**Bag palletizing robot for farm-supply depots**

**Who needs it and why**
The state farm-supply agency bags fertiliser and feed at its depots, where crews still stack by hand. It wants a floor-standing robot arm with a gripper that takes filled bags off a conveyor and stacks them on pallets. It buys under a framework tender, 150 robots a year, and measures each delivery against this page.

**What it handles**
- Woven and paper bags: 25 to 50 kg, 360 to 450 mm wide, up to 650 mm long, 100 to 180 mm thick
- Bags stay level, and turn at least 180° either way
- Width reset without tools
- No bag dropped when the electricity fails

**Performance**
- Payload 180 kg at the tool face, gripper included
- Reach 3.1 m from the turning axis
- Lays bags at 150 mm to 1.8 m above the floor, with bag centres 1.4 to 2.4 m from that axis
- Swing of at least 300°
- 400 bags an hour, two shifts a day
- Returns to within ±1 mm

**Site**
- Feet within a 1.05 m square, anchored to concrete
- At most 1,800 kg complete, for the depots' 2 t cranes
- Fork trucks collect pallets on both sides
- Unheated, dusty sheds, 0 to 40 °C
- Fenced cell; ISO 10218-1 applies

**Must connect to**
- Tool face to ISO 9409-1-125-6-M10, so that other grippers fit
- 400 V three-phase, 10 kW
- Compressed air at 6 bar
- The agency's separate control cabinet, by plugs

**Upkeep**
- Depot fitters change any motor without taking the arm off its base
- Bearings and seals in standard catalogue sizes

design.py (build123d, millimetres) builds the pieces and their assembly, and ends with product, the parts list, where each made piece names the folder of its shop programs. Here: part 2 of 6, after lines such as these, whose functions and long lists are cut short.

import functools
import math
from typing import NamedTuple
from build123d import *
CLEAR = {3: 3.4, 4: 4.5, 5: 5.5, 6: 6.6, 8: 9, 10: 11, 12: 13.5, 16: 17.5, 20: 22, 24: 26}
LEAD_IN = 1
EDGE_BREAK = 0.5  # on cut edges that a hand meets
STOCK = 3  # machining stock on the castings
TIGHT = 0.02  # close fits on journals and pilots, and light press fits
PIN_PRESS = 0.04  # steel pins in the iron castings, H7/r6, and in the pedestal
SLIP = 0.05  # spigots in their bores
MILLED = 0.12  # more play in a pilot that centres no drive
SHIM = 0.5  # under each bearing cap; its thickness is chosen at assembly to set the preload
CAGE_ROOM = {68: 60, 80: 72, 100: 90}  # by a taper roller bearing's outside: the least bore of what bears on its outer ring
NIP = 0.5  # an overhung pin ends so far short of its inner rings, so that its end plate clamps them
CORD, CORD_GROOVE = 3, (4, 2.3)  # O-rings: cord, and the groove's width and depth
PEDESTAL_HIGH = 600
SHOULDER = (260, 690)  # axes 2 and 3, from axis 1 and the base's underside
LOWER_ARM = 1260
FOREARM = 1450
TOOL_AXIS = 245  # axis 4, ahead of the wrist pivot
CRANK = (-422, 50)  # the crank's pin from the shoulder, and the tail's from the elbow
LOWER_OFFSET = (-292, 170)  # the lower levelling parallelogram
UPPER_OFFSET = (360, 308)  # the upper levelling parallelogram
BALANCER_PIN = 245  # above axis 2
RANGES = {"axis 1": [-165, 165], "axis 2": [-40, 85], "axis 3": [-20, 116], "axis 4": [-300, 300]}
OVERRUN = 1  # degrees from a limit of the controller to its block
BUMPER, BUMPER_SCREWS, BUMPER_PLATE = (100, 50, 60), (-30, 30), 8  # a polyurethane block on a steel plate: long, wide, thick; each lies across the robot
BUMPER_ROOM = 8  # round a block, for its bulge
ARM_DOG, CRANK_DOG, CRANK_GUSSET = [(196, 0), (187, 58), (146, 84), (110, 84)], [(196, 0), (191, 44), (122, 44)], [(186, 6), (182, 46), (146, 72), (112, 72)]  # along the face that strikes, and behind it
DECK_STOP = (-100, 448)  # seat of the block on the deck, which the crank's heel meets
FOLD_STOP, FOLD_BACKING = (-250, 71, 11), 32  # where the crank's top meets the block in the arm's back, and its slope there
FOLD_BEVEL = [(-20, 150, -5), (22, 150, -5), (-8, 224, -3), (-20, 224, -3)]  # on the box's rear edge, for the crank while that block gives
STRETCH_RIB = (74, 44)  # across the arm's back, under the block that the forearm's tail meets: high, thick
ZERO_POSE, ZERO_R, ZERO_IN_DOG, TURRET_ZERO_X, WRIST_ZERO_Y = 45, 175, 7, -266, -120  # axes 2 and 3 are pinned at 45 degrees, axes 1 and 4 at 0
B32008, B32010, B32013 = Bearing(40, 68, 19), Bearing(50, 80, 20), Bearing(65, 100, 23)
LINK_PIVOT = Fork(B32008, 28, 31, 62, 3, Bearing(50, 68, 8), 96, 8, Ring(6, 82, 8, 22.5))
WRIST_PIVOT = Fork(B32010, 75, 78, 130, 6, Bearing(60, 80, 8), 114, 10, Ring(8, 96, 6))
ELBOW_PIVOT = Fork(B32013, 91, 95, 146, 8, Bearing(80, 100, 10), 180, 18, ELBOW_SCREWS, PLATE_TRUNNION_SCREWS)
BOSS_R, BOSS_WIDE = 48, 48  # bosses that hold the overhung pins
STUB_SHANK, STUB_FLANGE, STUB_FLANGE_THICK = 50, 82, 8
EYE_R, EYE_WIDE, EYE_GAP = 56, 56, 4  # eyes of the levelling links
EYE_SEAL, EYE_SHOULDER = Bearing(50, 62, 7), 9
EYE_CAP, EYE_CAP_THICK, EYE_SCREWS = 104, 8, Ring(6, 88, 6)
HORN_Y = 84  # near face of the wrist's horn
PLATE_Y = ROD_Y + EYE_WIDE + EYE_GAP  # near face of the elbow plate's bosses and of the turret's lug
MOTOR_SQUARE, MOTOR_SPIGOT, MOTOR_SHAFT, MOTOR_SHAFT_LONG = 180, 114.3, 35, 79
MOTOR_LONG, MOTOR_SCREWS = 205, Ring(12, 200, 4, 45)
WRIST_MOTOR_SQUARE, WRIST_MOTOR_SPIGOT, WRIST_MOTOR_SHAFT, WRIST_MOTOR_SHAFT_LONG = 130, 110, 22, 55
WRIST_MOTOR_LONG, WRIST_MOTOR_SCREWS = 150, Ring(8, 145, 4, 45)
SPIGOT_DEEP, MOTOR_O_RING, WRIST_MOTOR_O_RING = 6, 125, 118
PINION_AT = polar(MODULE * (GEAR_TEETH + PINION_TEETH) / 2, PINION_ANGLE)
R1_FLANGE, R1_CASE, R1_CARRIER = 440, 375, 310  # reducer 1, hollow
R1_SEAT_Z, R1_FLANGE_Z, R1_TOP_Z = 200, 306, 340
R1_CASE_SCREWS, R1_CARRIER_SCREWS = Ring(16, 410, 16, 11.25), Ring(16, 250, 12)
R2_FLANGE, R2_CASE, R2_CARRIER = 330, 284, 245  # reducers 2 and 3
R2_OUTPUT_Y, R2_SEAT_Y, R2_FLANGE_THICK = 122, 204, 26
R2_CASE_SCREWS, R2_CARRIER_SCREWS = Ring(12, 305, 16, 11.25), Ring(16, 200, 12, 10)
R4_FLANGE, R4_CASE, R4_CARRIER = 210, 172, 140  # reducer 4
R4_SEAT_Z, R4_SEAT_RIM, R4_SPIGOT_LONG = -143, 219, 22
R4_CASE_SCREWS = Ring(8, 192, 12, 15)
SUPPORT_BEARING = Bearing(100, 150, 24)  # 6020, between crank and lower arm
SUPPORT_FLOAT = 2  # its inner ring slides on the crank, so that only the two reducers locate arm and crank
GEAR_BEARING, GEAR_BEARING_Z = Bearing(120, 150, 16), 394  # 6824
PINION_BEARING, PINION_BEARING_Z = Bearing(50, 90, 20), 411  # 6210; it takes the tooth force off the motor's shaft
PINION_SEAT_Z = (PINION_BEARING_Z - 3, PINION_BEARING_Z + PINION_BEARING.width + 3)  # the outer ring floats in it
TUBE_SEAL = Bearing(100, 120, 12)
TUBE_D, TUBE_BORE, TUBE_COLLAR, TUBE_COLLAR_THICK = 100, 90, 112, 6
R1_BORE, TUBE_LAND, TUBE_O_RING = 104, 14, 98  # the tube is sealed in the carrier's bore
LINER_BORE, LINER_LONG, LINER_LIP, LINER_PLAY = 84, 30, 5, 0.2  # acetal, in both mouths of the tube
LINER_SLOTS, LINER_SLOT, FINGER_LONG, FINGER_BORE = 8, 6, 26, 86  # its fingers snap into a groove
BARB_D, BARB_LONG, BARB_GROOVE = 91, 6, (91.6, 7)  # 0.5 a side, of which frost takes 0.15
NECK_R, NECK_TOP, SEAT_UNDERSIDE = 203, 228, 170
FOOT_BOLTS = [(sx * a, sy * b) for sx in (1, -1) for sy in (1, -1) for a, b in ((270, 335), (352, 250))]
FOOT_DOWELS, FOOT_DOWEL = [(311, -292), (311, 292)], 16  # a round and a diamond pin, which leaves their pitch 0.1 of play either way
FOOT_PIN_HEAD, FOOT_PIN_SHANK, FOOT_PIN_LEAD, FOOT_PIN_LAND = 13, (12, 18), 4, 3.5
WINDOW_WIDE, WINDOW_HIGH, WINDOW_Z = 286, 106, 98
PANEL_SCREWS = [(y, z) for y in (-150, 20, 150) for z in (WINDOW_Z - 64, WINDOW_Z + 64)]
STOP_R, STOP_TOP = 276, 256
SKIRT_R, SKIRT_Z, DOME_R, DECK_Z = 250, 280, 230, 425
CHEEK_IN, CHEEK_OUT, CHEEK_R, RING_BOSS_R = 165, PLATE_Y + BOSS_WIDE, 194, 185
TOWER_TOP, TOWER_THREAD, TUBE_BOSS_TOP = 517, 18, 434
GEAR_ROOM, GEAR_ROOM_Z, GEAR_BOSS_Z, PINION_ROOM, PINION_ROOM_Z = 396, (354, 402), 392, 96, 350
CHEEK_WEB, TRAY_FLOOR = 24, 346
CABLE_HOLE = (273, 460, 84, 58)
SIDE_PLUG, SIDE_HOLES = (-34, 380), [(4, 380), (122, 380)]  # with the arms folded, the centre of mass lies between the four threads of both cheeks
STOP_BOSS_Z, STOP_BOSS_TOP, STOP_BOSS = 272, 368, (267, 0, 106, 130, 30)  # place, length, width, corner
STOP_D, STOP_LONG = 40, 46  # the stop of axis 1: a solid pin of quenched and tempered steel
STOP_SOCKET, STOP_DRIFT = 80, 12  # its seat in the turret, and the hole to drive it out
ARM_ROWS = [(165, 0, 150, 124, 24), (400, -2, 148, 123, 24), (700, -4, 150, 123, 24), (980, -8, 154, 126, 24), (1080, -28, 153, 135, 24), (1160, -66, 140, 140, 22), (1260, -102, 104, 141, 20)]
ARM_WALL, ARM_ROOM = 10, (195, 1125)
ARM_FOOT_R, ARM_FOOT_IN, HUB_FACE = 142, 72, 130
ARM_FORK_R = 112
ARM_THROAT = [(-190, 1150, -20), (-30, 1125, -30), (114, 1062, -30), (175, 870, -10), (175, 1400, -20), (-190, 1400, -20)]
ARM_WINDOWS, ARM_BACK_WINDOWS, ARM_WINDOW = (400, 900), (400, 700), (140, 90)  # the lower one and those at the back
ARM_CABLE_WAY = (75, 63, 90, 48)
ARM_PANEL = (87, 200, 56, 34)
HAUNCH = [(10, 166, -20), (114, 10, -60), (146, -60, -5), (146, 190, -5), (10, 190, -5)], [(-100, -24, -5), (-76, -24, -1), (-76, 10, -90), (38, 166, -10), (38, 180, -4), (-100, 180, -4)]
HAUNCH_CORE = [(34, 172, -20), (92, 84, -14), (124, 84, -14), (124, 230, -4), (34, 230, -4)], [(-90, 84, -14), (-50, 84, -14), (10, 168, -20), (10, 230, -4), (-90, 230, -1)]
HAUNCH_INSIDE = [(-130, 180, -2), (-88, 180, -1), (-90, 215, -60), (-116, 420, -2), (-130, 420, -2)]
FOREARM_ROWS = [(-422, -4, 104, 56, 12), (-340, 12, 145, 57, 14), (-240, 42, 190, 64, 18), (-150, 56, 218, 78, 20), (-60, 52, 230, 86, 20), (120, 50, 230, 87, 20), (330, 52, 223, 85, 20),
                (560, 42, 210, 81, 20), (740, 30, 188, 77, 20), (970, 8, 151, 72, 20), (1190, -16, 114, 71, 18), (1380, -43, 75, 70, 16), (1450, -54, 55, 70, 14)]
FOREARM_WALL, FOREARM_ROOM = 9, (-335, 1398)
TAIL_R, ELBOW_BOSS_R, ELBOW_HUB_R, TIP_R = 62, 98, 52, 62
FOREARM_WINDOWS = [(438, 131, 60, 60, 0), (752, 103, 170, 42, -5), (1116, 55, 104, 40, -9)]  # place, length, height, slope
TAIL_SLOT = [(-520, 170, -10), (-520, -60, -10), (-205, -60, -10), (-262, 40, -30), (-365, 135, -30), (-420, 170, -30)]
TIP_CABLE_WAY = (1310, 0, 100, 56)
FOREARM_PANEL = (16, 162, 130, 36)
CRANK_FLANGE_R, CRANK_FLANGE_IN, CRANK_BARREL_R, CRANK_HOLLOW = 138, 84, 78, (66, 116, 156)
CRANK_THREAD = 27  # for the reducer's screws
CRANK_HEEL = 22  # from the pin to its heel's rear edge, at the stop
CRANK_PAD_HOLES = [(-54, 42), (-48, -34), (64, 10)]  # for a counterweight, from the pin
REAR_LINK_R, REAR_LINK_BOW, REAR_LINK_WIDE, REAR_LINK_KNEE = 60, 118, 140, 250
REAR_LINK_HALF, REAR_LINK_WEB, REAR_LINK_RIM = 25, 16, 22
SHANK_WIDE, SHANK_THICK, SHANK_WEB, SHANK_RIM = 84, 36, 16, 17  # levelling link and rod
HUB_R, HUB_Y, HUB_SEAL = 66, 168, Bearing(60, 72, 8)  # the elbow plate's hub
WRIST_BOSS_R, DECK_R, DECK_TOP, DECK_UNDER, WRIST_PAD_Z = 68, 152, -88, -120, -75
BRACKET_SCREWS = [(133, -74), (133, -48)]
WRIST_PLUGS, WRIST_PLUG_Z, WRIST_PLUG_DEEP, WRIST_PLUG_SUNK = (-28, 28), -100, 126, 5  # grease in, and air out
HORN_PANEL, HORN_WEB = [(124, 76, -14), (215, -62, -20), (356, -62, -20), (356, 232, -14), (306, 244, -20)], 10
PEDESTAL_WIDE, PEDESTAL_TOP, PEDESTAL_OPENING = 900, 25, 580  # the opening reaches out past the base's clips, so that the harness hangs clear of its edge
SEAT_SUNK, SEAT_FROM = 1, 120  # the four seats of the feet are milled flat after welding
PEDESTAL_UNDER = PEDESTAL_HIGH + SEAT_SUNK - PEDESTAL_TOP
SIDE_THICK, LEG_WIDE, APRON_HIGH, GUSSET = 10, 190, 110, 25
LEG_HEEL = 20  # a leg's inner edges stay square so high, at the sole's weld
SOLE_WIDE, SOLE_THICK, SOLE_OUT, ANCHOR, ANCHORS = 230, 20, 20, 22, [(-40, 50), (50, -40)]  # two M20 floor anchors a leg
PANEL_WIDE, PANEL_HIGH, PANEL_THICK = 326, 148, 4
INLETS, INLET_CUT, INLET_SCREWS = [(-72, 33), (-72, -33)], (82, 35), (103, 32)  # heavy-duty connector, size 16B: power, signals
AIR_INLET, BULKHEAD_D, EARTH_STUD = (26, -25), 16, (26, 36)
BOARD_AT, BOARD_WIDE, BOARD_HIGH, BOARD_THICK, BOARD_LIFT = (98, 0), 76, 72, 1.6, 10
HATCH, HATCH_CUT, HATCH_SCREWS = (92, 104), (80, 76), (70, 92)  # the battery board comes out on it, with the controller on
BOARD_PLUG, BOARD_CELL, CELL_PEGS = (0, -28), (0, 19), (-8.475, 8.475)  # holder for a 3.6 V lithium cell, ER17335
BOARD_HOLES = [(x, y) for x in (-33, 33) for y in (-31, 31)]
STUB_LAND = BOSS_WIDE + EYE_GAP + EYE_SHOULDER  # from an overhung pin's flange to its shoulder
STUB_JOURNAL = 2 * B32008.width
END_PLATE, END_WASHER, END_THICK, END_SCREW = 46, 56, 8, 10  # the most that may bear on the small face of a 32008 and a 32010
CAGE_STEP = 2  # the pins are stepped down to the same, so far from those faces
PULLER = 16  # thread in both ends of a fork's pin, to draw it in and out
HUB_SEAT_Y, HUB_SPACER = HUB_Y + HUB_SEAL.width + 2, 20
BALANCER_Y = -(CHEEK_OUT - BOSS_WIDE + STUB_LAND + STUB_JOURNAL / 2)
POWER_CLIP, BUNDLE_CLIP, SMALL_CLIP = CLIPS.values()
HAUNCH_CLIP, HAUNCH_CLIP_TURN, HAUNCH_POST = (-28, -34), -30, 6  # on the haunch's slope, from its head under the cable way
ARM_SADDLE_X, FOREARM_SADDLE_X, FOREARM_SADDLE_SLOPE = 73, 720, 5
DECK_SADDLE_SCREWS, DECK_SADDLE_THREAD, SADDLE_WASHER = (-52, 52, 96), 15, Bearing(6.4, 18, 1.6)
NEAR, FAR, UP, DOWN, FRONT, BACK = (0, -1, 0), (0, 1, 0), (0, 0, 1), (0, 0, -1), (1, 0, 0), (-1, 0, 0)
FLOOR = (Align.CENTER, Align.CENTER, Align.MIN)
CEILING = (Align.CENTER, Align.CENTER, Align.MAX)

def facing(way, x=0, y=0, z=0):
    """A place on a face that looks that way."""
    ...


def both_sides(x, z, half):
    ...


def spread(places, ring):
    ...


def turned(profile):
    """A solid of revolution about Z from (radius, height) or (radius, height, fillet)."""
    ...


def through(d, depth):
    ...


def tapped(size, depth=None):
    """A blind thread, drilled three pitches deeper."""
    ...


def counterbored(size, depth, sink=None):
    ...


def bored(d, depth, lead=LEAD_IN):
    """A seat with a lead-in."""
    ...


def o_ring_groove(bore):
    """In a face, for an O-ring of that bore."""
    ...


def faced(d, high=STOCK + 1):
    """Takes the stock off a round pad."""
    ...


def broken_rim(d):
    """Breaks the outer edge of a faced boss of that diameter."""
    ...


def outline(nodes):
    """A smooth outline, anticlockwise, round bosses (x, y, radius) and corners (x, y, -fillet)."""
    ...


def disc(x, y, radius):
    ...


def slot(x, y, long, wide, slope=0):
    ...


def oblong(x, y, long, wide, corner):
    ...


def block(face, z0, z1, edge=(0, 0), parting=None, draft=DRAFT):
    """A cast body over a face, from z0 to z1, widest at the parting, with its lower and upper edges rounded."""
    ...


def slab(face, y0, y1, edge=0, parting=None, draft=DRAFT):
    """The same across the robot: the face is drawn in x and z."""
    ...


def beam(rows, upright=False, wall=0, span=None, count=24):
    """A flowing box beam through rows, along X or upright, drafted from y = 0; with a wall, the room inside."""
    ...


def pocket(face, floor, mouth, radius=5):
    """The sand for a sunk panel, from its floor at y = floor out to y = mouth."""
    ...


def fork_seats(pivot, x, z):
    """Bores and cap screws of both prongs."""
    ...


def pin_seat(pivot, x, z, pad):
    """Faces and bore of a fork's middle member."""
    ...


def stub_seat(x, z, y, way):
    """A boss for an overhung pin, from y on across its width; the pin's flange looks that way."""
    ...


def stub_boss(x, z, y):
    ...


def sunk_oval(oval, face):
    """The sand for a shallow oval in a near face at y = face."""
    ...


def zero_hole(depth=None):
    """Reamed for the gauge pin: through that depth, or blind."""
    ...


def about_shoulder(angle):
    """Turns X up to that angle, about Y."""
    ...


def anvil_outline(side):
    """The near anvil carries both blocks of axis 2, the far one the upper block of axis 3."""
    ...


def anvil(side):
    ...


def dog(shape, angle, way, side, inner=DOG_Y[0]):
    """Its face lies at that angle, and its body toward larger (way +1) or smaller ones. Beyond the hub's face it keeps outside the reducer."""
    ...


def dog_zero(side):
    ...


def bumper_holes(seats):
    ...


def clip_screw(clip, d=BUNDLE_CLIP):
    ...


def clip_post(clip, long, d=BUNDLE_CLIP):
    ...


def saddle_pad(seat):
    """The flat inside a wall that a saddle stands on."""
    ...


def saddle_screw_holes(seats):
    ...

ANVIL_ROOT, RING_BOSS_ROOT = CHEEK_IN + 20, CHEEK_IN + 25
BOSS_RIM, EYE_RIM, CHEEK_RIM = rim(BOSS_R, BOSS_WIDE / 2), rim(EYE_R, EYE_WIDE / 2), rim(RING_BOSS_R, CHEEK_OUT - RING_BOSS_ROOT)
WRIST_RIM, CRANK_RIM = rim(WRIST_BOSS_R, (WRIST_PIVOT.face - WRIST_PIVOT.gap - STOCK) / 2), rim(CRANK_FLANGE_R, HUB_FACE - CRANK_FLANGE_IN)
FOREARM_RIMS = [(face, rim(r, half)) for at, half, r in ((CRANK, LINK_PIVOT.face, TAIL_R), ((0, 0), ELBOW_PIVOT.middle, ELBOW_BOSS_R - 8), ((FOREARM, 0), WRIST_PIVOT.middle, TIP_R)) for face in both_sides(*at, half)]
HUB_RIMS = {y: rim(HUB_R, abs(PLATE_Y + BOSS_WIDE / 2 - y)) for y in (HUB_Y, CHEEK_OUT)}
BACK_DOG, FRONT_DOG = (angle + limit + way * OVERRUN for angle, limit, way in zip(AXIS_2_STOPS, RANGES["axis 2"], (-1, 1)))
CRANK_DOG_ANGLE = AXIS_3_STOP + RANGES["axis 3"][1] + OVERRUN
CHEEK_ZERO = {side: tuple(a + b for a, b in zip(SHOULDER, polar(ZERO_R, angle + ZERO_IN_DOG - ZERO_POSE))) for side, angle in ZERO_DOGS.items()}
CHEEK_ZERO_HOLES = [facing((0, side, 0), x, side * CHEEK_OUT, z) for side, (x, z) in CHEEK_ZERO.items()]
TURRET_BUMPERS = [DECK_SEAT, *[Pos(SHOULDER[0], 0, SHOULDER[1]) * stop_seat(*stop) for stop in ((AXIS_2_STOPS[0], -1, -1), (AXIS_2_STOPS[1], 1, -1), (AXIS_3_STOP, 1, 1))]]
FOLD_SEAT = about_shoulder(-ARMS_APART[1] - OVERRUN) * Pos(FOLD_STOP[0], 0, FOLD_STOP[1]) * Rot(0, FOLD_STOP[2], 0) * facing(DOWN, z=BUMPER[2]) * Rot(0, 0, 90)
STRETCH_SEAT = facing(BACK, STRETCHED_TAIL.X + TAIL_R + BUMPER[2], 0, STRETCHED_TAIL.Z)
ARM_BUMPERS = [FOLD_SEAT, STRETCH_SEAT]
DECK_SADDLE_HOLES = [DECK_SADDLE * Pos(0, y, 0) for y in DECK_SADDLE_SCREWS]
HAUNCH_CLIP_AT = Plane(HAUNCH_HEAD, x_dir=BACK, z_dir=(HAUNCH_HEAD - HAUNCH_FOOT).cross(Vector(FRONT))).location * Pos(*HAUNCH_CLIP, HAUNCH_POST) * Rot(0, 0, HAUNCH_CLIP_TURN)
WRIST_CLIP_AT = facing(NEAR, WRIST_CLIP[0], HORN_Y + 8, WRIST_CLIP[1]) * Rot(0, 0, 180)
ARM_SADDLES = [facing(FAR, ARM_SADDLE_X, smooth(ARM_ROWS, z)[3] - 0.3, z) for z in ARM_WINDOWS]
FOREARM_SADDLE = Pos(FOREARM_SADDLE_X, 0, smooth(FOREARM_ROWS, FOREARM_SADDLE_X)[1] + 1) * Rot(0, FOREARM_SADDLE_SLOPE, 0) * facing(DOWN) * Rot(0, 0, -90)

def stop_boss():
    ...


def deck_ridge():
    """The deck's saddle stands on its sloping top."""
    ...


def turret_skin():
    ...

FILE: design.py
@functools.cache
def turret_room():
    """The cored seats of reducer 1 with the gear room, and the pinion's room up through the tower."""
    flange, case, gear = R1_FLANGE / 2 + 2, R1_CASE / 2 - STOCK, GEAR_ROOM / 2
    bearing, seal, pinion = GEAR_BEARING.outer / 2 - STOCK, TUBE_SEAL.outer / 2 - 2 * STOCK, PINION_BEARING.outer / 2 - STOCK
    with BuildPart() as room:
        add(turned([(0, SKIRT_Z - 30), (flange + 2, SKIRT_Z - 30), (flange, R1_FLANGE_Z - STOCK), (case, R1_FLANGE_Z - STOCK), (case - 1, GEAR_ROOM_Z[0], 4), (gear, GEAR_ROOM_Z[0], 6), (gear - 2, GEAR_ROOM_Z[1], 12),
                    (bearing + 22, GEAR_ROOM_Z[1], 6), (bearing + 20, GEAR_BOSS_Z, 3), (bearing, GEAR_BOSS_Z), (bearing - 0.5, GEAR_BEARING_Z + GEAR_BEARING.width - STOCK), (seal, GEAR_BEARING_Z + GEAR_BEARING.width - STOCK), (seal - 1, TUBE_BOSS_TOP + 30), (0, TUBE_BOSS_TOP + 30)]))
        with Locations(PINION_AT):
            add(turned([(0, PINION_ROOM_Z), (pinion - 2, PINION_ROOM_Z, 4), (pinion, PINION_SEAT_Z[0]), (pinion, PINION_SEAT_Z[1] - 2 * STOCK), (PINION_ROOM / 2, PINION_SEAT_Z[1] + 2 * STOCK), (PINION_ROOM / 2 + 2, TOWER_TOP + 30), (0, TOWER_TOP + 30)]))
    return room.part


def cheek_core(side):
    """Both steps of a cheek's bore, and the cable hole under it."""
    seat, bore = R2_FLANGE / 2 - STOCK, R2_CASE / 2 - STOCK
    steps = turned([(0, CHEEK_IN - 30), (bore - 2, CHEEK_IN - 30), (bore, R2_SEAT_Y + STOCK), (seat - 1, R2_SEAT_Y + STOCK), (seat, CHEEK_OUT + 30), (0, CHEEK_OUT + 30)])
    ends = sorted((side * (CHEEK_IN - 2), side * (CHEEK_OUT + 30)))
    return [steps.moved(facing((0, side, 0), SHOULDER[0], 0, SHOULDER[1])), slab(slot(*CABLE_HOLE), *ends, parting=side * 1000)]


def turret_pocket():
    """The tray between the cheeks, which runs on up their inner faces as sunk panels."""
    sx, sz = SHOULDER
    web = CHEEK_OUT - 3 - CHEEK_WEB
    with BuildPart() as tray:
        add(slab(outline([(106, TRAY_FLOOR, -12), (326, TRAY_FLOOR, -30), (392, DECK_Z + 44, -60), (392, sz - 100, -8), (106, sz - 100, -12)]), -web, web, 8))
        add(slab(disc(sx, sz, RING_BOSS_R - 6), -CHEEK_OUT, CHEEK_OUT, draft=0), mode=Mode.SUBTRACT)
        for side, zero in CHEEK_ZERO.items():
            add(slab(disc(*zero, 15), *sorted((0, side * CHEEK_OUT)), draft=0), mode=Mode.SUBTRACT)
        add([slab(anvil_outline(-1), -CHEEK_OUT, -ANVIL_ROOT, draft=0), stop_boss(), deck_ridge()], mode=Mode.SUBTRACT)
        add(block(disc(0, 0, GEAR_ROOM / 2 + 20), SKIRT_Z, DECK_Z + 2, (0, 10), SKIRT_Z), mode=Mode.SUBTRACT)
    return tray.part


def turret_casting():
    with BuildPart() as casting:
        add(turret_skin())
        add([turret_room(), *cheek_core(-1), *cheek_core(1), turret_pocket()], mode=Mode.SUBTRACT)
        add([anvil(-1), anvil(1)])
    return casting.part


def make_turret():
    sx, sz = SHOULDER
    with BuildPart() as turret:
        add(turret_casting())
        with Locations(facing(DOWN, z=R1_FLANGE_Z)):  # H7, and in line with the seat of the gear's bearing
            faced(R1_FLANGE + 2, R1_FLANGE_Z - SKIRT_Z)
            bored(R1_CASE, R1_TOP_Z + 2 - R1_FLANGE_Z)
        with Locations(*spread([facing(DOWN, z=R1_FLANGE_Z)], R1_CASE_SCREWS)):
            tapped(16)
        with Locations(facing(DOWN, z=GEAR_BOSS_Z)):
            bored(GEAR_BEARING.outer, GEAR_BEARING_Z + GEAR_BEARING.width - GEAR_BOSS_Z)
            through(GEAR_BEARING.bore + 16, GEAR_BEARING_Z + GEAR_BEARING.width + 2 - GEAR_BOSS_Z)
        with Locations(facing(DOWN, STOP_R, 0, STOP_BOSS_Z)):
            Box(STOP_BOSS[2] + 30, STOP_BOSS[3] + 6, STOCK + 1, align=FLOOR, mode=Mode.SUBTRACT)
            bored(STOP_D, STOP_SOCKET)
            through(STOP_DRIFT, STOP_BOSS_TOP - STOP_BOSS_Z)
        with Locations((TURRET_ZERO_X, 0, SKIRT_Z + 26)):
            zero_hole(26)
        with Locations(*CHEEK_ZERO_HOLES):
            zero_hole(CHEEK_OUT - CHEEK_IN)
        with Locations(*DECK_SADDLE_HOLES):
            tapped(6, DECK_SADDLE_THREAD)
        with Locations(*bumper_holes(TURRET_BUMPERS)):
            tapped(8)
        with Locations((*PINION_AT, PINION_SEAT_Z[1])):  # a cast cone leads in; the motor's pilot has play, so that this seat centres the motor
            through(PINION_BEARING.outer, PINION_SEAT_Z[1] - PINION_SEAT_Z[0])
        with Locations((0, 0, TUBE_BOSS_TOP)):
            faced(TUBE_SEAL.outer + 20)
            bored(TUBE_SEAL.outer, TUBE_SEAL.width)
            through(TUBE_D + 12, 30)
        with Locations((*PINION_AT, TOWER_TOP)):
            Box(MOTOR_SQUARE + 10, MOTOR_SQUARE + 10, STOCK + 1, align=FLOOR, mode=Mode.SUBTRACT)
            bored(MOTOR_SPIGOT + MILLED, SPIGOT_DEEP)
            o_ring_groove(MOTOR_O_RING)
        with Locations(*spread([Pos(*PINION_AT, TOWER_TOP)], MOTOR_SCREWS)):
            tapped(MOTOR_SCREWS.size, TOWER_THREAD)
        with Locations(*both_sides(sx, sz, CHEEK_OUT)):
            faced(2 * RING_BOSS_R + 4)
            broken_rim(CHEEK_RIM)
            bored(R2_FLANGE + 1, CHEEK_OUT - R2_SEAT_Y, EDGE_BREAK)
        with Locations(*both_sides(sx, sz, R2_SEAT_Y)):  # H7 and in line
            bored(R2_CASE, R2_SEAT_Y - CHEEK_IN + 1)
        with Locations(*spread(both_sides(sx, sz, R2_SEAT_Y), R2_CASE_SCREWS)):
            tapped(12)
        with Locations(*both_sides(*SIDE_PLUG, CHEEK_OUT - 3)):  # grease in, and air out
            plug_hole(50)
        with Locations(*[face for x, z in SIDE_HOLES for face in both_sides(x, z, CHEEK_OUT - 3)]):  # for two lifting brackets and a four-leg sling
            tapped(16, 20)
        stub_seat(sx, sz + BALANCER_PIN, -CHEEK_OUT, FAR)
        stub_seat(sx + LOWER_OFFSET[0], sz + LOWER_OFFSET[1], PLATE_Y, NEAR)
        with Locations(facing(NEAR, sx, -CHEEK_OUT, sz + BALANCER_PIN), facing(FAR, sx + LOWER_OFFSET[0], CHEEK_OUT, sz + LOWER_OFFSET[1])):
            broken_rim(BOSS_RIM)
    return turret.part


def haunch(side, front):
    with BuildPart() as part:
        extrude(Plane.YZ * outline(front), amount=ARM_ROWS[0][2], dir=FRONT)
        add(slab(outline(side), -HUB_FACE, HUB_FACE, draft=0), mode=Mode.INTERSECT)
    return part.part


def fold_recess():
    """In the arm's back, for the block that the crank meets when the arms are folded too close."""
    return block(oblong(0, 0, BUMPER[0] + 2 * BUMPER_ROOM, BUMPER[1] + 2 * BUMPER_ROOM, 6), 0, BUMPER[2], (2, 0), BUMPER[2]).moved(FOLD_SEAT)


def stop_backings():
    """Inside the arm's back, behind both blocks: they reach from wall to wall, and the lower one down to the floor."""
    low, high = ((FOLD_SEAT * Pos(0, y, -FOLD_BACKING)).position for y in (BUMPER[1] / 2 + 16, -BUMPER[1] / 2 - 16))
    low, high = sorted((low, high), key=lambda p: p.Z)
    fold = outline([(-20, ARM_ROOM[0] - 10, -2), (low.X, ARM_ROOM[0] - 10, -2), (low.X, low.Z, -10), (high.X, high.Z, -10), (-20, high.Z + 50, -2)])
    (x, _, z), (tall, thick) = STRETCH_SEAT.position, STRETCH_RIB
    rib = outline([(x, z - tall, -2), (x + thick, z - tall / 2, -10), (x + thick, z + tall / 2, -10), (x, z + tall, -2)])
    return [slab(face, -HUB_FACE, HUB_FACE, draft=0) for face in (fold, rib)]


def stretch_pad():
    """On the arm's back, for the block that the forearm's tail meets when the arms are stretched too far apart."""
    return block(oblong(0, 0, BUMPER[0] + 12, STRETCH_RIB[0], 8), -STRETCH_RIB[1] / 2, 0, (0, 2), -STRETCH_RIB[1] / 2).moved(STRETCH_SEAT)


@functools.cache
def lower_arm_skin():
    foot = outline([(0, 0, ARM_FOOT_R), (144, 215, -60), (120, 330, -20), (14, 330, -10), (-12, 195, -120)])
    with BuildPart() as skin:
        add(beam(ARM_ROWS, upright=True))
        add(slab(disc(0, LOWER_ARM, ARM_FORK_R), -ELBOW_PIVOT.face - STOCK, ELBOW_PIVOT.face + STOCK, 6))
        add(slab(foot, -HUB_FACE + 9, -ARM_FOOT_IN - 2, (6, 0), 0))
        add(slab(disc(0, 0, ARM_FOOT_R - 4), -HUB_FACE - STOCK, -ARM_FOOT_IN - 10, 0, 0))
        add(slab(disc(0, 0, SUPPORT_BEARING.outer / 2 + 14), -ARM_FOOT_IN - 10, -ARM_FOOT_IN + STOCK, 0, -1000))
        add([haunch(*HAUNCH), dog(ARM_DOG, FRONT_DOG, 1, -1), dog(ARM_DOG, BACK_DOG, -1, -1), stretch_pad(), clip_post(HAUNCH_CLIP_AT, HAUNCH_POST + 3)])
        add([fold_recess(), slab(outline(FOLD_BEVEL), -BUMPER[0] / 2 - BUMPER_ROOM, BUMPER[0] / 2 + BUMPER_ROOM, 2)], mode=Mode.SUBTRACT)
        add(pocket(disc(0, 0, R2_CARRIER / 2 - STOCK), -R2_OUTPUT_Y - STOCK, -HUB_FACE - STOCK - 1, 2), mode=Mode.SUBTRACT)
        add(sunk_oval(ARM_PANEL, -ARM_ROWS[0][3]), mode=Mode.SUBTRACT)
    return skin.part


@functools.cache
def lower_arm_room():
    """The hollow with its windows and cable ways, and the gap of the fork."""
    x, y, long, wide = ARM_CABLE_WAY
    with BuildPart() as room:
        add(beam(ARM_ROWS, True, ARM_WALL, ARM_ROOM, 12))
        add(slab(outline([(x - 8, z - 14, r) for x, z, r in ARM_THROAT]), -160, 160), mode=Mode.SUBTRACT)
        extrude(Plane.YZ.offset(-20) * outline(HAUNCH_INSIDE), amount=200, dir=FRONT, mode=Mode.SUBTRACT)
        add([*[saddle_pad(seat) for seat in ARM_SADDLES], *stop_backings()], mode=Mode.SUBTRACT)
        add(haunch(*HAUNCH_CORE))
        for heights, way in ((ARM_WINDOWS, FRONT), (ARM_BACK_WINDOWS, BACK)):
            with BuildSketch(Plane.YZ.offset(ARM_SADDLE_X)):
                with Locations(*[(0, z) for z in heights]):
                    SlotOverall(*ARM_WINDOW, rotation=90)
            extrude(amount=125, dir=way)
        with BuildSketch(Plane.XY.offset(ARM_ROWS[0][0] - 10)):
            with Locations((x, y)):
                SlotOverall(long, wide)
        extrude(amount=50)
        with BuildSketch(Plane.XY.offset(ARM_ROOM[1] - 110)):
            with Locations((55, 0)):
                SlotOverall(130, 76, rotation=90)
        extrude(amount=130)
        add(slab(outline(ARM_THROAT), -ELBOW_PIVOT.gap, ELBOW_PIVOT.gap, 8))
    return room.part


def make_lower_arm():
    with BuildPart() as arm:
        add(lower_arm_skin())
        add(lower_arm_room(), mode=Mode.SUBTRACT)
        with Locations(facing(NEAR, y=-HUB_FACE)):
            faced(2 * ARM_FOOT_R - 4)
            bored(R2_CARRIER, HUB_FACE - R2_OUTPUT_Y)
        with Locations(*spread([facing(NEAR, y=-R2_OUTPUT_Y)], R2_CARRIER_SCREWS)):
            tapped(16)
        with Locations(facing(FAR, y=-ARM_FOOT_IN)):
            faced(SUPPORT_BEARING.outer + 32)
            bored(SUPPORT_BEARING.outer - TIGHT, SUPPORT_BEARING.width)
            through(SUPPORT_BEARING.bore + 30, HUB_FACE - ARM_FOOT_IN)
        with Locations(*bumper_holes(ARM_BUMPERS)):
            tapped(8)
        with Locations(clip_screw(HAUNCH_CLIP_AT)):
            tapped(6)
        with Locations(dog_zero(-1)):
            zero_hole()
        saddle_screw_holes(ARM_SADDLES)
        with Locations(*both_sides(0, LOWER_ARM, ELBOW_PIVOT.face)):
            faced(2 * ARM_FORK_R + 4)
        fork_seats(ELBOW_PIVOT, 0, LOWER_ARM)
    return arm.part


@functools.cache
def forearm_skin():
    elbow = outline([(0, 0, ELBOW_BOSS_R), (122, 58, -45), (215, 70, -10), (150, 120, -10), (-100, 120, -10), (-150, 78, -10), (-108, 62, -30)])
    with BuildPart() as skin:
        add(beam(FOREARM_ROWS, count=22))
        add(slab(disc(*CRANK, TAIL_R), -LINK_PIVOT.face - STOCK, LINK_PIVOT.face + STOCK, 3))
        add(slab(elbow, -ELBOW_PIVOT.middle + 13, ELBOW_PIVOT.middle - 13, 6))
        add(slab(disc(0, 0, ELBOW_BOSS_R - 8), -ELBOW_PIVOT.middle - STOCK, ELBOW_PIVOT.middle + STOCK, 3))
        add(slab(disc(FOREARM, 0, TIP_R), -WRIST_PIVOT.middle - STOCK, WRIST_PIVOT.middle + STOCK, 3))
        add(sunk_oval(FOREARM_PANEL, -FOREARM_ROWS[5][3]), mode=Mode.SUBTRACT)
    return skin.part

@functools.cache
def forearm_room():
    """The hollow with its windows and cable ways; a hub bridges it at the elbow."""
    x, y, long, wide = TIP_CABLE_WAY
    with BuildPart() as room:
        add(beam(FOREARM_ROWS, False, FOREARM_WALL, FOREARM_ROOM, 16))
        add(slab(outline([(0, 0, ELBOW_BOSS_R - 14), (110, 100, -15), (-95, 100, -15)]), -64, 64, 8))
        add(slab(outline([(-95, -125, -10), (120, -125, -10), (120, -35, -10), (-95, -60, -10)]), -42, 42, 8))
        add(slab(disc(0, 0, ELBOW_HUB_R), -100, 100), mode=Mode.SUBTRACT)
        add(slab(outline([(x + 12, z + 8, r) for x, z, r in TAIL_SLOT]), -100, 100), mode=Mode.SUBTRACT)
        add(saddle_pad(FOREARM_SADDLE), mode=Mode.SUBTRACT)
        for window in FOREARM_WINDOWS:
            add(slab(slot(*window), -130, 130, draft=0))
        with BuildSketch(Plane.XY.offset(40)):
            with Locations((x, y)):
                SlotOverall(long, wide)
        extrude(amount=80)
    return room.part


def tail_slot():
    return slab(outline(TAIL_SLOT), -LINK_PIVOT.gap, LINK_PIVOT.gap, 5)


def make_forearm():
    with BuildPart() as arm:
        add(forearm_skin())
        add(forearm_room(), mode=Mode.SUBTRACT)
        add(tail_slot(), mode=Mode.SUBTRACT)
        with Locations(*both_sides(*CRANK, LINK_PIVOT.face)):
            faced(2 * TAIL_R + 4)
        fork_seats(LINK_PIVOT, *CRANK)
        pin_seat(ELBOW_PIVOT, 0, 0, 2 * ELBOW_BOSS_R - 12)
        pin_seat(WRIST_PIVOT, FOREARM, 0, 2 * TIP_R + 4)
        for face, d in FOREARM_RIMS:
            with Locations(face):
                broken_rim(d)
        saddle_screw_holes([FOREARM_SADDLE])
    return arm.part


def crank_heel():
    """It bridges the fork under the pin; at the lower limit of axis 3 its sole lies level on the deck's block."""
    lowered = about_shoulder(OVERRUN - RANGES["axis 3"][0])
    rear, _, pin = (lowered * Pos(CRANK[0] + CRANK_HEEL, 0, CRANK[1])).position
    toe, sole = DECK_STOP[0] - SHOULDER[0] + BUMPER[1] / 2 + 4, DECK_STOP[1] - SHOULDER[1] + BUMPER[2]
    face = outline([(rear - CRANK_HEEL, sole, -6), (toe, sole, -10), (toe + 60, pin - 20, -10), (rear - CRANK_HEEL, pin - 20, -6)])
    return slab(face, -BUMPER[0] / 2, BUMPER[0] / 2, 3).moved(lowered.inverse())


def crank_pad(inset=0):
    x, z = CRANK
    pad = outline([(x - 8, z, 74), (x + 12, z - 86, -25), (x + 92, z - 22, -20), (x + 92, z + 38, -20)])
    return Face(pad.outer_wire().offset_2d(-inset)) if inset else pad


@functools.cache
def crank_skin():
    x, z = CRANK
    arm = outline([(x + 20, z - 4, 62), (-230, -72, -300), (0, 0, CRANK_BARREL_R + 14), (-190, 52, -300)])
    with BuildPart() as skin:
        add(slab(arm, -LINK_PIVOT.face + 10, LINK_PIVOT.face - 10, 12))
        add(slab(crank_pad(), -LINK_PIVOT.face - STOCK, LINK_PIVOT.face + STOCK, 3))
        add(slab(disc(0, 0, CRANK_BARREL_R), -ARM_FOOT_IN + 6, CRANK_FLANGE_IN + 5, (4, 0), 0))
        add(slab(disc(0, 0, SUPPORT_BEARING.bore / 2 + 7 + STOCK), -ARM_FOOT_IN - SUPPORT_BEARING.width - STOCK, -40, 0, 0))
        add([slab(disc(0, 0, CRANK_FLANGE_R), CRANK_FLANGE_IN, HUB_FACE + STOCK, 0, 0), crank_heel()])
        add([dog(CRANK_DOG, CRANK_DOG_ANGLE, 1, 1), dog(CRANK_GUSSET, CRANK_DOG_ANGLE, 1, 1, CRANK_FLANGE_IN + 2)])
        add(pocket(disc(0, 0, R2_CARRIER / 2 - STOCK), R2_OUTPUT_Y + STOCK, HUB_FACE + STOCK + 1, 2), mode=Mode.SUBTRACT)
        for side in (-1, 1):
            add(pocket(outline([(-296, 2, 26), (-84, -66, -10), (-84, 58, -10)]), side * 12, side * 60, 8), mode=Mode.SUBTRACT)
    return skin.part


def crank_slot():
    x, z = CRANK
    way = [(-110, -110, -10), (-8, -110, -3), (-8, -62, -5), (45, -52, -40), (112, -6, -40), (200, 45, -3), (200, 100, -10), (-110, 100, -10)]
    return slab(outline([(x + dx, z + dz, r) for dx, dz, r in way]), -LINK_PIVOT.gap, LINK_PIVOT.gap, 2)


def crank_hollow():
    """Narrow in the journal, wide in the barrel, and flared toward the flange."""
    narrow, wide, mouth = (d / 2 for d in CRANK_HOLLOW)
    profile = [(0, -HUB_FACE), (narrow - 2, -HUB_FACE), (narrow, -ARM_FOOT_IN + 14, 10), (wide, -ARM_FOOT_IN + 34, 10), (wide, CRANK_FLANGE_IN - 10, 20), (mouth, CRANK_FLANGE_IN + 22, 10), (mouth, HUB_FACE + 30), (0, HUB_FACE + 30)]
    return turned(profile).moved(facing(FAR))


def make_crank():
    x, z = CRANK
    stub_end = ARM_FOOT_IN + SUPPORT_BEARING.width
    journal, shoulder = (SUPPORT_BEARING.bore - TIGHT) / 2, ARM_FOOT_IN - SUPPORT_FLOAT
    with BuildPart() as crank:
        add(crank_skin())
        add(crank_slot(), mode=Mode.SUBTRACT)
        add(crank_hollow(), mode=Mode.SUBTRACT)
        with Locations(facing(FAR, y=HUB_FACE)):
            faced(2 * CRANK_FLANGE_R + 4)
            broken_rim(CRANK_RIM)
            bored(R2_CARRIER, HUB_FACE - R2_OUTPUT_Y)
        with Locations(*spread([facing(FAR, y=R2_OUTPUT_Y)], R2_CARRIER_SCREWS)):
            tapped(R2_CARRIER_SCREWS.size, CRANK_THREAD)
        with Locations(facing(NEAR)):  # the support bearing's journal
            add(turned([(0, stub_end), (journal - LEAD_IN, stub_end), (journal, stub_end - LEAD_IN), (journal, shoulder), (journal + 20, shoulder), (journal + 20, stub_end + 5), (0, stub_end + 5)]), mode=Mode.SUBTRACT)
        with Locations(*both_sides(x, z, LINK_PIVOT.face)):
            faced(210)
        for face in both_sides(x, z, LINK_PIVOT.face):
            chamfer(crank.faces().filter_by(Plane.XZ).sort_by_distance(face.position)[0].edges(), EDGE_BREAK)
        fork_seats(LINK_PIVOT, x, z)
        with Locations(*[facing(way, x + dx, way[1] * LINK_PIVOT.face, z + dz) for way in (NEAR, FAR) for dx, dz in CRANK_PAD_HOLES]):
            tapped(10, 16)
        with Locations(dog_zero(1)):
            zero_hole()
    return crank.part


def bowed(inset, end):
    """The rear link's outline, drawn in by inset, between ends that lie at that height."""
    back, front = -REAR_LINK_BOW - REAR_LINK_WIDE / 2 + inset, -REAR_LINK_BOW + REAR_LINK_WIDE / 2 - inset
    x, r = -end * 0.48, REAR_LINK_R - 4 - inset
    inner, outer = REAR_LINK_KNEE + 12, REAR_LINK_KNEE - 22
    return outline([(x, end, r), (front, inner, -90 - inset), (front, LOWER_ARM - inner, -90 - inset), (x, LOWER_ARM - end, r), (back, LOWER_ARM - outer, -170 + inset), (back, outer, -170 + inset)])


@functools.cache
def rear_link_casting():
    with BuildPart() as link:
        add(slab(bowed(0, 0), -REAR_LINK_HALF, REAR_LINK_HALF, 5))
        for side in (-1, 1):
            add(pocket(bowed(REAR_LINK_RIM, 105), side * REAR_LINK_WEB / 2, side * (REAR_LINK_HALF + 1)), mode=Mode.SUBTRACT)
        for z in (0, LOWER_ARM):
            add(slab(disc(0, z, REAR_LINK_R - 14), -LINK_PIVOT.middle - STOCK, LINK_PIVOT.middle + STOCK, 2))
    return link.part


def make_rear_link():
    with BuildPart() as link:
        add(rear_link_casting())
        for z in (0, LOWER_ARM):
            pin_seat(LINK_PIVOT, 0, z, 2 * REAR_LINK_R - 24)
    return link.part


@functools.cache
def levelling_casting(centres):
    """A ribbed link along X with an eye at each end, about y = 0."""
    with BuildPart() as link:
        add(slab(slot(centres / 2, 0, centres + SHANK_WIDE, SHANK_WIDE), -SHANK_THICK / 2, SHANK_THICK / 2, 5))
        for side in (-1, 1):
            add(pocket(slot(centres / 2, 0, centres - 2 * EYE_R - 70, SHANK_WIDE - 2 * SHANK_RIM), side * SHANK_WEB / 2, side * (SHANK_THICK / 2 + 1)), mode=Mode.SUBTRACT)
        for x in (0, centres):
            add(slab(disc(x, 0, EYE_R), -EYE_WIDE / 2 - STOCK, EYE_WIDE / 2 + STOCK, 2))
    return link.part


def eye_mouths(centres, caps, turn=0):
    """caps: the way that each eye's cap looks."""
    return [facing(way, x, way[1] * EYE_WIDE / 2, 0) * Rot(0, 0, turn) for x, way in zip((0, centres), caps)]


LINK_EYES, ROD_EYES = eye_mouths(LOWER_ARM, (FAR, FAR), 90), eye_mouths(FOREARM, (NEAR, FAR))


def levelling(centres, mouths):
    with BuildPart() as link:
        add(levelling_casting(centres))
        for x, mouth in zip((0, centres), mouths):
            with Locations(*both_sides(x, 0, EYE_WIDE / 2)):
                faced(2 * EYE_R + 4)
                broken_rim(EYE_RIM)
            with Locations(mouth):
                bored(B32008.outer, EYE_WIDE - EYE_SHOULDER)
                through(EYE_SEAL.outer, EYE_WIDE)
            with Locations(*spread([mouth], EYE_SCREWS)):
                tapped(EYE_SCREWS.size)
    return link.part


def make_levelling_link():
    return levelling(LOWER_ARM, LINK_EYES)


def make_levelling_rod():
    return levelling(FOREARM, ROD_EYES)


@functools.cache
def elbow_plate_casting():
    middle = PLATE_Y + BOSS_WIDE / 2
    panel = outline([(-205, 158, -12), (0, 72, -60), (270, 272, -12)])
    with BuildPart() as plate:
        add(slab(outline([(0, 0, HUB_R - 6), (*UPPER_OFFSET, BOSS_R - 5), (*LOWER_OFFSET, BOSS_R - 5)]), middle - 20, middle + 20, 5))
        for side in (-1, 1):
            add(pocket(panel, middle + side * 7, middle + side * 21), mode=Mode.SUBTRACT)
        for x, z in (LOWER_OFFSET, UPPER_OFFSET):
            add(stub_boss(x, z, PLATE_Y))
        add(slab(disc(0, 0, HUB_R), HUB_Y - STOCK, CHEEK_OUT + STOCK, 2, middle))
    return plate.part


def make_elbow_plate():
    mouth = facing(FAR, y=CHEEK_OUT)
    with BuildPart() as plate:
        add(elbow_plate_casting())
        stub_seat(*LOWER_OFFSET, PLATE_Y, NEAR)
        stub_seat(*UPPER_OFFSET, PLATE_Y, FAR)
        for way, hub_y, boss_y in ((FAR, CHEEK_OUT, CHEEK_OUT), (NEAR, HUB_Y, PLATE_Y)):
            with Locations(facing(way, y=hub_y)):
                faced(2 * HUB_R + 4)
                broken_rim(HUB_RIMS[hub_y])
            with Locations(*[facing(way, x, boss_y, z) for x, z in (LOWER_OFFSET, UPPER_OFFSET)]):
                broken_rim(BOSS_RIM)
        with Locations(mouth):
            bored(B32010.outer, CHEEK_OUT - HUB_Y - HUB_SEAL.width - 2)
            through(HUB_SEAL.outer, CHEEK_OUT - HUB_Y)
        with Locations(*spread([mouth], WRIST_PIVOT.screws)):
            tapped(WRIST_PIVOT.screws.size)
    return plate.part


@functools.cache
def wrist_skin():
    gap, face = WRIST_PIVOT.gap, WRIST_PIVOT.face
    cheek = outline([(0, 0, WRIST_BOSS_R - 5), (120, DECK_UNDER + 3, -60), (TOOL_AXIS + 10, DECK_UNDER + 3, -10), (TOOL_AXIS + 10, DECK_TOP - 4, -10), (205, DECK_TOP - 4, -30)])
    web = outline([(34, -80, -5), (124, DECK_UNDER + 5, -30), (170, DECK_UNDER + 5, -10), (150, -82, -20), (72, -54, -12)])
    horn = outline([(20, 0, 44), (200, DECK_UNDER + 7, -20), (372, DECK_UNDER + 7, -25), (394, -20, -100), (*UPPER_OFFSET, BOSS_R - 6), (262, 226, -150)])
    near, far = HORN_Y + 8, HORN_Y + BOSS_WIDE - 10
    with BuildPart() as skin:
        with Locations((TOOL_AXIS, 0, 0)):
            add(turned([(0, R4_SEAT_Z - STOCK), (R4_FLANGE / 2 + 4, R4_SEAT_Z - STOCK), (R4_FLANGE / 2 + 6, R4_SEAT_Z + 8, 4), (DECK_R, DECK_UNDER, 8), (DECK_R - 1, DECK_TOP, 8), (0, DECK_TOP)]))
        add(block(oblong(TOOL_AXIS, 0, WRIST_MOTOR_SQUARE + 8, WRIST_MOTOR_SQUARE + 8, 14), DECK_TOP - 5, WRIST_PAD_Z + STOCK, parting=DECK_TOP - 5))
        for side in (-1, 1):
            add(slab(cheek, *sorted((side * (gap + 2), side * (face - 4))), 4))
            add(slab(disc(0, 0, WRIST_BOSS_R), *sorted((side * gap, side * (face + STOCK))), 2))
        add(slab(web, -gap - 10, gap + 10))
        with BuildPart():
            add(slab(horn, near, far, 5))
            for floor, mouth in (((near + far - HORN_WEB) / 2, near - 1), ((near + far + HORN_WEB) / 2, far + 1)):
                add(pocket(outline(HORN_PANEL), floor, mouth), mode=Mode.SUBTRACT)
        add(stub_boss(*UPPER_OFFSET, HORN_Y))
    return skin.part


def wrist_room():
    seat, neck = R4_CASE / 2 - STOCK, WRIST_MOTOR_SPIGOT / 2 - 8
    top = R4_SEAT_Z + R4_SPIGOT_LONG + 4
    return turned([(0, R4_SEAT_Z - 30), (seat, R4_SEAT_Z - 30), (seat - 1, top), (neck + 1, top + 8), (neck, WRIST_PAD_Z + 30), (0, WRIST_PAD_Z + 30)]).moved(Pos(TOOL_AXIS, 0, 0))


def make_wrist_housing():
    seat, pad = facing(DOWN, TOOL_AXIS, 0, R4_SEAT_Z), Pos(TOOL_AXIS, 0, WRIST_PAD_Z)
    with BuildPart() as wrist:
        add(wrist_skin())
        add(wrist_room(), mode=Mode.SUBTRACT)
        with Locations(seat):  # both pilots H7 and in line
            faced(R4_FLANGE + 16)
            broken_rim(R4_SEAT_RIM)
            bored(R4_CASE, R4_SPIGOT_LONG + 1)
        with Locations(*spread([seat], R4_CASE_SCREWS)):
            tapped(R4_CASE_SCREWS.size)
        with Locations(pad):
            Box(WRIST_MOTOR_SQUARE + 12, WRIST_MOTOR_SQUARE + 12, STOCK + 1, align=FLOOR, mode=Mode.SUBTRACT)
            bored(WRIST_MOTOR_SPIGOT, SPIGOT_DEEP)
            o_ring_groove(WRIST_MOTOR_O_RING)
        with Locations(*[facing(FRONT, TOOL_AXIS + DECK_R, y, WRIST_PLUG_Z) for y in WRIST_PLUGS]):
            plug_hole(WRIST_PLUG_DEEP, WRIST_PLUG_SUNK)
        with Locations(*spread([pad], WRIST_MOTOR_SCREWS)):
            tapped(WRIST_MOTOR_SCREWS.size)
        with Locations(*both_sides(0, 0, WRIST_PIVOT.face)):
            faced(2 * WRIST_BOSS_R + 4)
            broken_rim(WRIST_RIM)
        fork_seats(WRIST_PIVOT, 0, 0)
        stub_seat(*UPPER_OFFSET, HORN_Y, NEAR)
        with Locations(*[Pos(0, HORN_Y + BOSS_WIDE / 2, 0) * face for face in both_sides(*UPPER_OFFSET, BOSS_WIDE / 2)]):
            broken_rim(BOSS_RIM)
        with Locations(*[facing(NEAR, x, 4 - WRIST_PIVOT.face, z) for x, z in BRACKET_SCREWS], clip_screw(WRIST_CLIP_AT, SMALL_CLIP)):
            tapped(6)
        with Locations((TOOL_AXIS, WRIST_ZERO_Y, DECK_TOP)):
            zero_hole(DECK_TOP - R4_SEAT_Z)
    return wrist.part


# ======================================================================== Pedestal and connector plate
def corners(long, wide):
    return [(x, y) for x in (-long / 2, long / 2) for y in (-wide / 2, wide / 2)]


def pedestal_top_blank():
    with BuildSketch() as blank:
        RectangleRounded(PEDESTAL_WIDE, PEDESTAL_WIDE, 3)
        Circle(PEDESTAL_OPENING / 2, mode=Mode.SUBTRACT)
    return blank.face()


def make_pedestal_top():
    with BuildPart() as top:
        extrude(pedestal_top_blank(), amount=PEDESTAL_TOP)
        chamfer(top.faces().sort_by(Axis.Z)[-1].outer_wire().edges(), SEAT_SUNK + EDGE_BREAK)
        with Locations(*[(x, y, PEDESTAL_TOP) for x, y in corners(PEDESTAL_WIDE + 2 * SEAT_FROM, PEDESTAL_WIDE + 2 * SEAT_FROM)]):
            Box(PEDESTAL_WIDE, PEDESTAL_WIDE, SEAT_SUNK, align=CEILING, mode=Mode.SUBTRACT)
        for d, holes in ((24, FOOT_BOLTS), (FOOT_PIN_SHANK[0], FOOT_DOWELS)):
            with Locations(*[(x, y, PEDESTAL_TOP) for x, y in holes]):
                through(d, PEDESTAL_TOP)
    return top.part


def pedestal_side_edges():
    """A side's outline, anticlockwise: the end that makes the corner, the arch, and the end that butts on the next side."""
    half, high = PEDESTAL_WIDE / 2, PEDESTAL_UNDER - SOLE_THICK
    leg, apron = half - LEG_WIDE, PEDESTAL_HIGH - APRON_HIGH - SOLE_THICK
    arch = [(-leg, 0), (-leg, apron - GUSSET), (GUSSET - leg, apron), (leg - GUSSET, apron), (leg, apron - GUSSET), (leg, 0)]
    return [(-half, high), (-half, 0)], arch, [(half - SIDE_THICK, 0), (half - SIDE_THICK, high)]


def pedestal_side_blank():
    with BuildSketch() as blank:
        Polygon(*[point for edge in pedestal_side_edges() for point in edge], align=None)
    return blank.face()


def make_pedestal_side():
    """Its free edges are broken: the arch on both faces, and the corner outside."""
    corner, arch, _ = pedestal_side_edges()
    free = [(Vector(*a, z) + Vector(*b, z)) / 2 for run, z in ((arch, 0), (arch, SIDE_THICK), (corner, SIDE_THICK)) for a, b in zip(run, run[1:])]
    with BuildPart() as side:
        extrude(pedestal_side_blank(), amount=SIDE_THICK)
        chamfer([side.edges().sort_by_distance(middle)[0] for middle in free], EDGE_BREAK)
        for foot, inward in ((arch[0], Align.MAX), (arch[-1], Align.MIN)):
            with Locations(foot):
                Box(LEG_HEEL, LEG_HEEL, SIDE_THICK, align=(inward, Align.MIN, Align.MIN))
    return side.part


def pedestal_sole_blank():
    with BuildSketch() as blank:
        RectangleRounded(SOLE_WIDE, SOLE_WIDE, 10)
        with Locations(*ANCHORS):
            Circle(ANCHOR / 2, mode=Mode.SUBTRACT)
    return blank.face()


def make_pedestal_sole():
    with BuildPart() as sole:
        extrude(pedestal_sole_blank(), amount=SOLE_THICK)
    return sole.part


INLET_HOLES = [(x + dx, y + dy) for x, y in INLETS for dx, dy in corners(*INLET_SCREWS)]
HATCH_HOLES = [(BOARD_AT[0] + x, BOARD_AT[1] + y) for x, y in corners(*HATCH_SCREWS)]


def connector_plate_blank():
    with BuildSketch() as blank:
        RectangleRounded(PANEL_WIDE, PANEL_HIGH, 8)
        with Locations(*INLETS):
            RectangleRounded(*INLET_CUT, 2, mode=Mode.SUBTRACT)
        with Locations(BOARD_AT):
            RectangleRounded(*HATCH_CUT, 2, mode=Mode.SUBTRACT)
        with Locations(AIR_INLET):
            Circle(BULKHEAD_D / 2 + 0.25, mode=Mode.SUBTRACT)
        with Locations(EARTH_STUD, *[(y, z - WINDOW_Z) for y, z in PANEL_SCREWS]):
            Circle(CLEAR[6] / 2, mode=Mode.SUBTRACT)
    return blank.face()


def make_connector_plate():
    with BuildPart() as plate:
        extrude(connector_plate_blank(), amount=PANEL_THICK)
        chamfer(plate.faces().sort_by(Axis.Z)[-1].outer_wire().edges(), EDGE_BREAK)
        with Locations(*[(x, y, PANEL_THICK) for x, y in INLET_HOLES + HATCH_HOLES]):
            through(4, PANEL_THICK)
    return plate.part


def battery_hatch_blank():
    with BuildSketch() as blank:
        RectangleRounded(*HATCH, 6)
        with Locations(*corners(*HATCH_SCREWS)):
            Circle(CLEAR[4] / 2, mode=Mode.SUBTRACT)
    return blank.face()


def make_battery_hatch():
    with BuildPart() as hatch:
        extrude(battery_hatch_blank(), amount=PANEL_THICK)
        with Locations(*[(x, y, PANEL_THICK) for x, y in BOARD_HOLES]):
            through(3, PANEL_THICK)
    return hatch.part


def make_battery_board():
    with BuildPart() as board:
        with BuildSketch():
            Rectangle(BOARD_WIDE, BOARD_HIGH)
            with Locations(*BOARD_HOLES, *[(BOARD_CELL[0] + x, BOARD_CELL[1]) for x in CELL_PEGS]):
                Circle(1.6, mode=Mode.SUBTRACT)
        extrude(amount=BOARD_THICK)
    return board.part


# ======================================================================== Turned pieces of the joints
def eased(profile, *where, size=0.5):
    """The profile with a chamfer at the corners of those numbers."""
    out = []
    for k, p in enumerate(profile):
        if k not in where:
            out.append(p)
            continue
        for q in (profile[k - 1], profile[(k + 1) % len(profile)]):
            run = math.dist(p, q)
            out.append((p[0] + (q[0] - p[0]) * size / run, p[1] + (q[1] - p[1]) * size / run))
    return out


def sleeve(bore, outer, long, size=0.5):
    return eased([(bore / 2, 0), (outer / 2, 0), (outer / 2, long), (bore / 2, long)], 0, 1, 2, 3, size=size)


def revolved(profile):
    with BuildPart() as part:
        add(turned(profile))
    return part.part


def spacer_long(pivot):
    return pivot.face - pivot.spigot - pivot.bearing.width - pivot.middle


def pin_profile(pivot):
    """Journals m6 for the bearings, a collar that stops on the middle member and carries the near seal, and a seat that is pressed in."""
    journal, seat, collar = (pivot.bearing.bore + TIGHT) / 2, (pivot.seat + PIN_PRESS) / 2, pivot.seal.bore / 2
    half, middle, shoulder = pivot.face - pivot.spigot - 1, pivot.middle, pivot.middle + spacer_long(pivot)
    return eased([(0, -half), (journal, -half), (journal, LEAD_IN - middle), (seat, 3 * LEAD_IN - middle), (seat, middle), (collar, middle), (collar, shoulder), (journal, shoulder), (journal, half), (0, half)], 1, 6, 8, size=LEAD_IN)


def pin_relief(pivot):
    """Between the seat's two lands: diameter, from, to."""
    return pivot.seat - 0.3, -pivot.middle / 2, pivot.middle / 2


def pivot_pin(pivot):
    profile, (relief, low, high) = pin_profile(pivot), pin_relief(pivot)
    with BuildPart() as pin:
        add(turned(profile))
        add(ring(relief, pivot.seal.bore, high - low).moved(Pos(0, 0, low)), mode=Mode.SUBTRACT)
        with Locations(facing(UP, z=profile[-1][1]), facing(DOWN, z=profile[0][1])):
            tapped(PULLER)
    return pin.part


def spacer_profile(pivot):  # the far seal runs on it
    return sleeve(pivot.bearing.bore + 0.1, pivot.seal.bore, spacer_long(pivot))


def cap_profile(d, thick, bearing, spigot, hollow):
    """The flange bears on z = 0; the spigot under it preloads the bearing's outer ring through a shim."""
    outer, inner = (bearing.outer - SLIP) / 2, CAGE_ROOM[bearing.outer] / 2
    return eased([(0, hollow), (inner, hollow), (inner, SHIM - spigot), (outer, SHIM - spigot), (outer, 0), (d / 2, 0), (d / 2, thick), (0, thick)], 3, 5, 6)


def cap_sink(screws, thick):
    return min(screws.size + 0.5, thick - 3)


def flanged(profile, screws, thick, end=None):
    """A turned piece with a ring of counterbored holes, and a thread in its end at that height."""
    with BuildPart() as part:
        add(turned(profile))
        with Locations(*spread([Pos(0, 0, thick)], screws)):
            counterbored(screws.size, thick, cap_sink(screws, thick))
        if end:
            with Locations(facing(UP if end > 0 else DOWN, z=end)):
                tapped(END_SCREW)
    return part.part


def trunnion_profile(steps):
    """An elbow cap that carries a pin of those steps: (diameter, height at which it ends)."""
    thick, pin, z = ELBOW_PIVOT.cap_thick, [], ELBOW_PIVOT.cap_thick
    for d, top in steps:
        pin, z = [*pin, (d / 2, z), (d / 2, top)], top
    return cap_profile(ELBOW_PIVOT.cap, thick, B32013, ELBOW_PIVOT.spigot, -3)[:-1] + eased([*pin, (0, z)], *range(1, len(pin), 2), size=LEAD_IN)


LINK_CAP = cap_profile(LINK_PIVOT.cap, LINK_PIVOT.cap_thick, B32008, LINK_PIVOT.spigot, 0)
WRIST_CAP = cap_profile(WRIST_PIVOT.cap, WRIST_PIVOT.cap_thick, B32010, WRIST_PIVOT.spigot, 3)
EYE_CAP_PROFILE = cap_profile(EYE_CAP, EYE_CAP_THICK, B32008, EYE_WIDE - EYE_SHOULDER - STUB_JOURNAL, 0)
STUB_END = STUB_LAND + STUB_JOURNAL
STUB_TIP = STUB_END - NIP
STUB_PIN = eased([(0, -STUB_TIP), (B32008.bore / 2 + TIGHT / 4, -STUB_TIP), (B32008.bore / 2 + TIGHT / 4, -STUB_LAND), (END_PLATE / 2, -STUB_LAND), (END_PLATE / 2, CAGE_STEP - STUB_LAND),
                  (STUB_SHANK / 2 - TIGHT / 2, CAGE_STEP - STUB_LAND), (STUB_SHANK / 2 - TIGHT / 2, 0), (STUB_FLANGE / 2, 0), (STUB_FLANGE / 2, STUB_FLANGE_THICK), (0, STUB_FLANGE_THICK)], 1, 5, 8)
BALANCER_SHOULDER = -BALANCER_Y - STUB_JOURNAL / 2 - ELBOW_PIVOT.face
BALANCER_END = BALANCER_SHOULDER + STUB_JOURNAL - NIP
BALANCER_TRUNNION = trunnion_profile([(70, BALANCER_SHOULDER - 12), (STUB_SHANK, BALANCER_SHOULDER), (B32008.bore + TIGHT / 2, BALANCER_END)])
HUB_END = HUB_SEAT_Y + 2 * B32010.width + HUB_SPACER - NIP - ELBOW_PIVOT.face
PLATE_TRUNNION = trunnion_profile([(HUB_SEAL.bore, HUB_SEAT_Y - ELBOW_PIVOT.face - CAGE_STEP), (END_WASHER, HUB_SEAT_Y - ELBOW_PIVOT.face), (B32010.bore + TIGHT, HUB_END)])
HUB_SLEEVE = sleeve(B32010.bore + 0.1, HUB_SEAL.bore, HUB_SPACER)
COUNTERSINK = 2.24 * END_SCREW  # ISO 10642
TUBE_FOOT, TUBE_TOP = SEAT_UNDERSIDE - R1_SEAT_Z, TUBE_BOSS_TOP + 6 - R1_SEAT_Z
CABLE_TUBE = eased([(TUBE_BORE / 2, TUBE_FOOT), (TUBE_D / 2 - SLIP / 2, TUBE_FOOT), (TUBE_D / 2 - SLIP / 2, -TUBE_COLLAR_THICK), (TUBE_COLLAR / 2, -TUBE_COLLAR_THICK), (TUBE_COLLAR / 2, 0),
                    (R1_BORE / 2 - SLIP, 0), (R1_BORE / 2 - SLIP, TUBE_LAND), (TUBE_D / 2, TUBE_LAND), (TUBE_D / 2, TUBE_TOP), (TUBE_BORE / 2, TUBE_TOP)], 0, 1, 6, 8, 9, size=LEAD_IN)
TUBE_GROOVE = (R1_BORE - 2 * CORD_GROOVE[1], (TUBE_LAND - CORD_GROOVE[0]) / 2)  # its floor's diameter, and its lower flank
BARB_GROOVES = (TUBE_FOOT + LINER_LONG - BARB_LONG - LINER_PLAY, TUBE_TOP - LINER_LONG + BARB_LONG + LINER_PLAY - BARB_GROOVE[1])  # their lower flanks
STOP_PIN = eased([(0, -STOP_SOCKET), ((STOP_D + PIN_PRESS) / 2, -STOP_SOCKET), ((STOP_D + PIN_PRESS) / 2, STOP_LONG), (0, STOP_LONG)], 1, 2, size=LEAD_IN)

LINER_SHANK = TUBE_BORE - LINER_PLAY
TUBE_LINER = [(FINGER_BORE / 2, -LINER_LONG), (TUBE_BORE / 2 - 0.5, -LINER_LONG), (BARB_D / 2, 4 - LINER_LONG), (BARB_D / 2, BARB_LONG - LINER_LONG), (LINER_SHANK / 2, BARB_LONG - LINER_LONG), (LINER_SHANK / 2, 0),
              (TUBE_D / 2 - 1, 0), (TUBE_D / 2 - 1, LINER_LIP), (LINER_BORE / 2 + 4, LINER_LIP), (LINER_BORE / 2 + 1, LINER_LIP - 2), (LINER_BORE / 2, 0), (LINER_BORE / 2, -2), (FINGER_BORE / 2, FINGER_LONG - LINER_LONG)]


def end_profile(d):
    """Clamps the inner rings on an overhung pin."""
    bore, sink = CLEAR[END_SCREW] / 2, COUNTERSINK / 2
    return eased([(bore, 0), (d / 2, 0), (d / 2, END_THICK), (sink, END_THICK), (bore, END_THICK - sink + bore)], 1, 2)


def make_link_pin():
    return pivot_pin(LINK_PIVOT)


def make_wrist_pin():
    return pivot_pin(WRIST_PIVOT)


def make_elbow_pin():
    return pivot_pin(ELBOW_PIVOT)


def make_link_spacer():
    return revolved(spacer_profile(LINK_PIVOT))
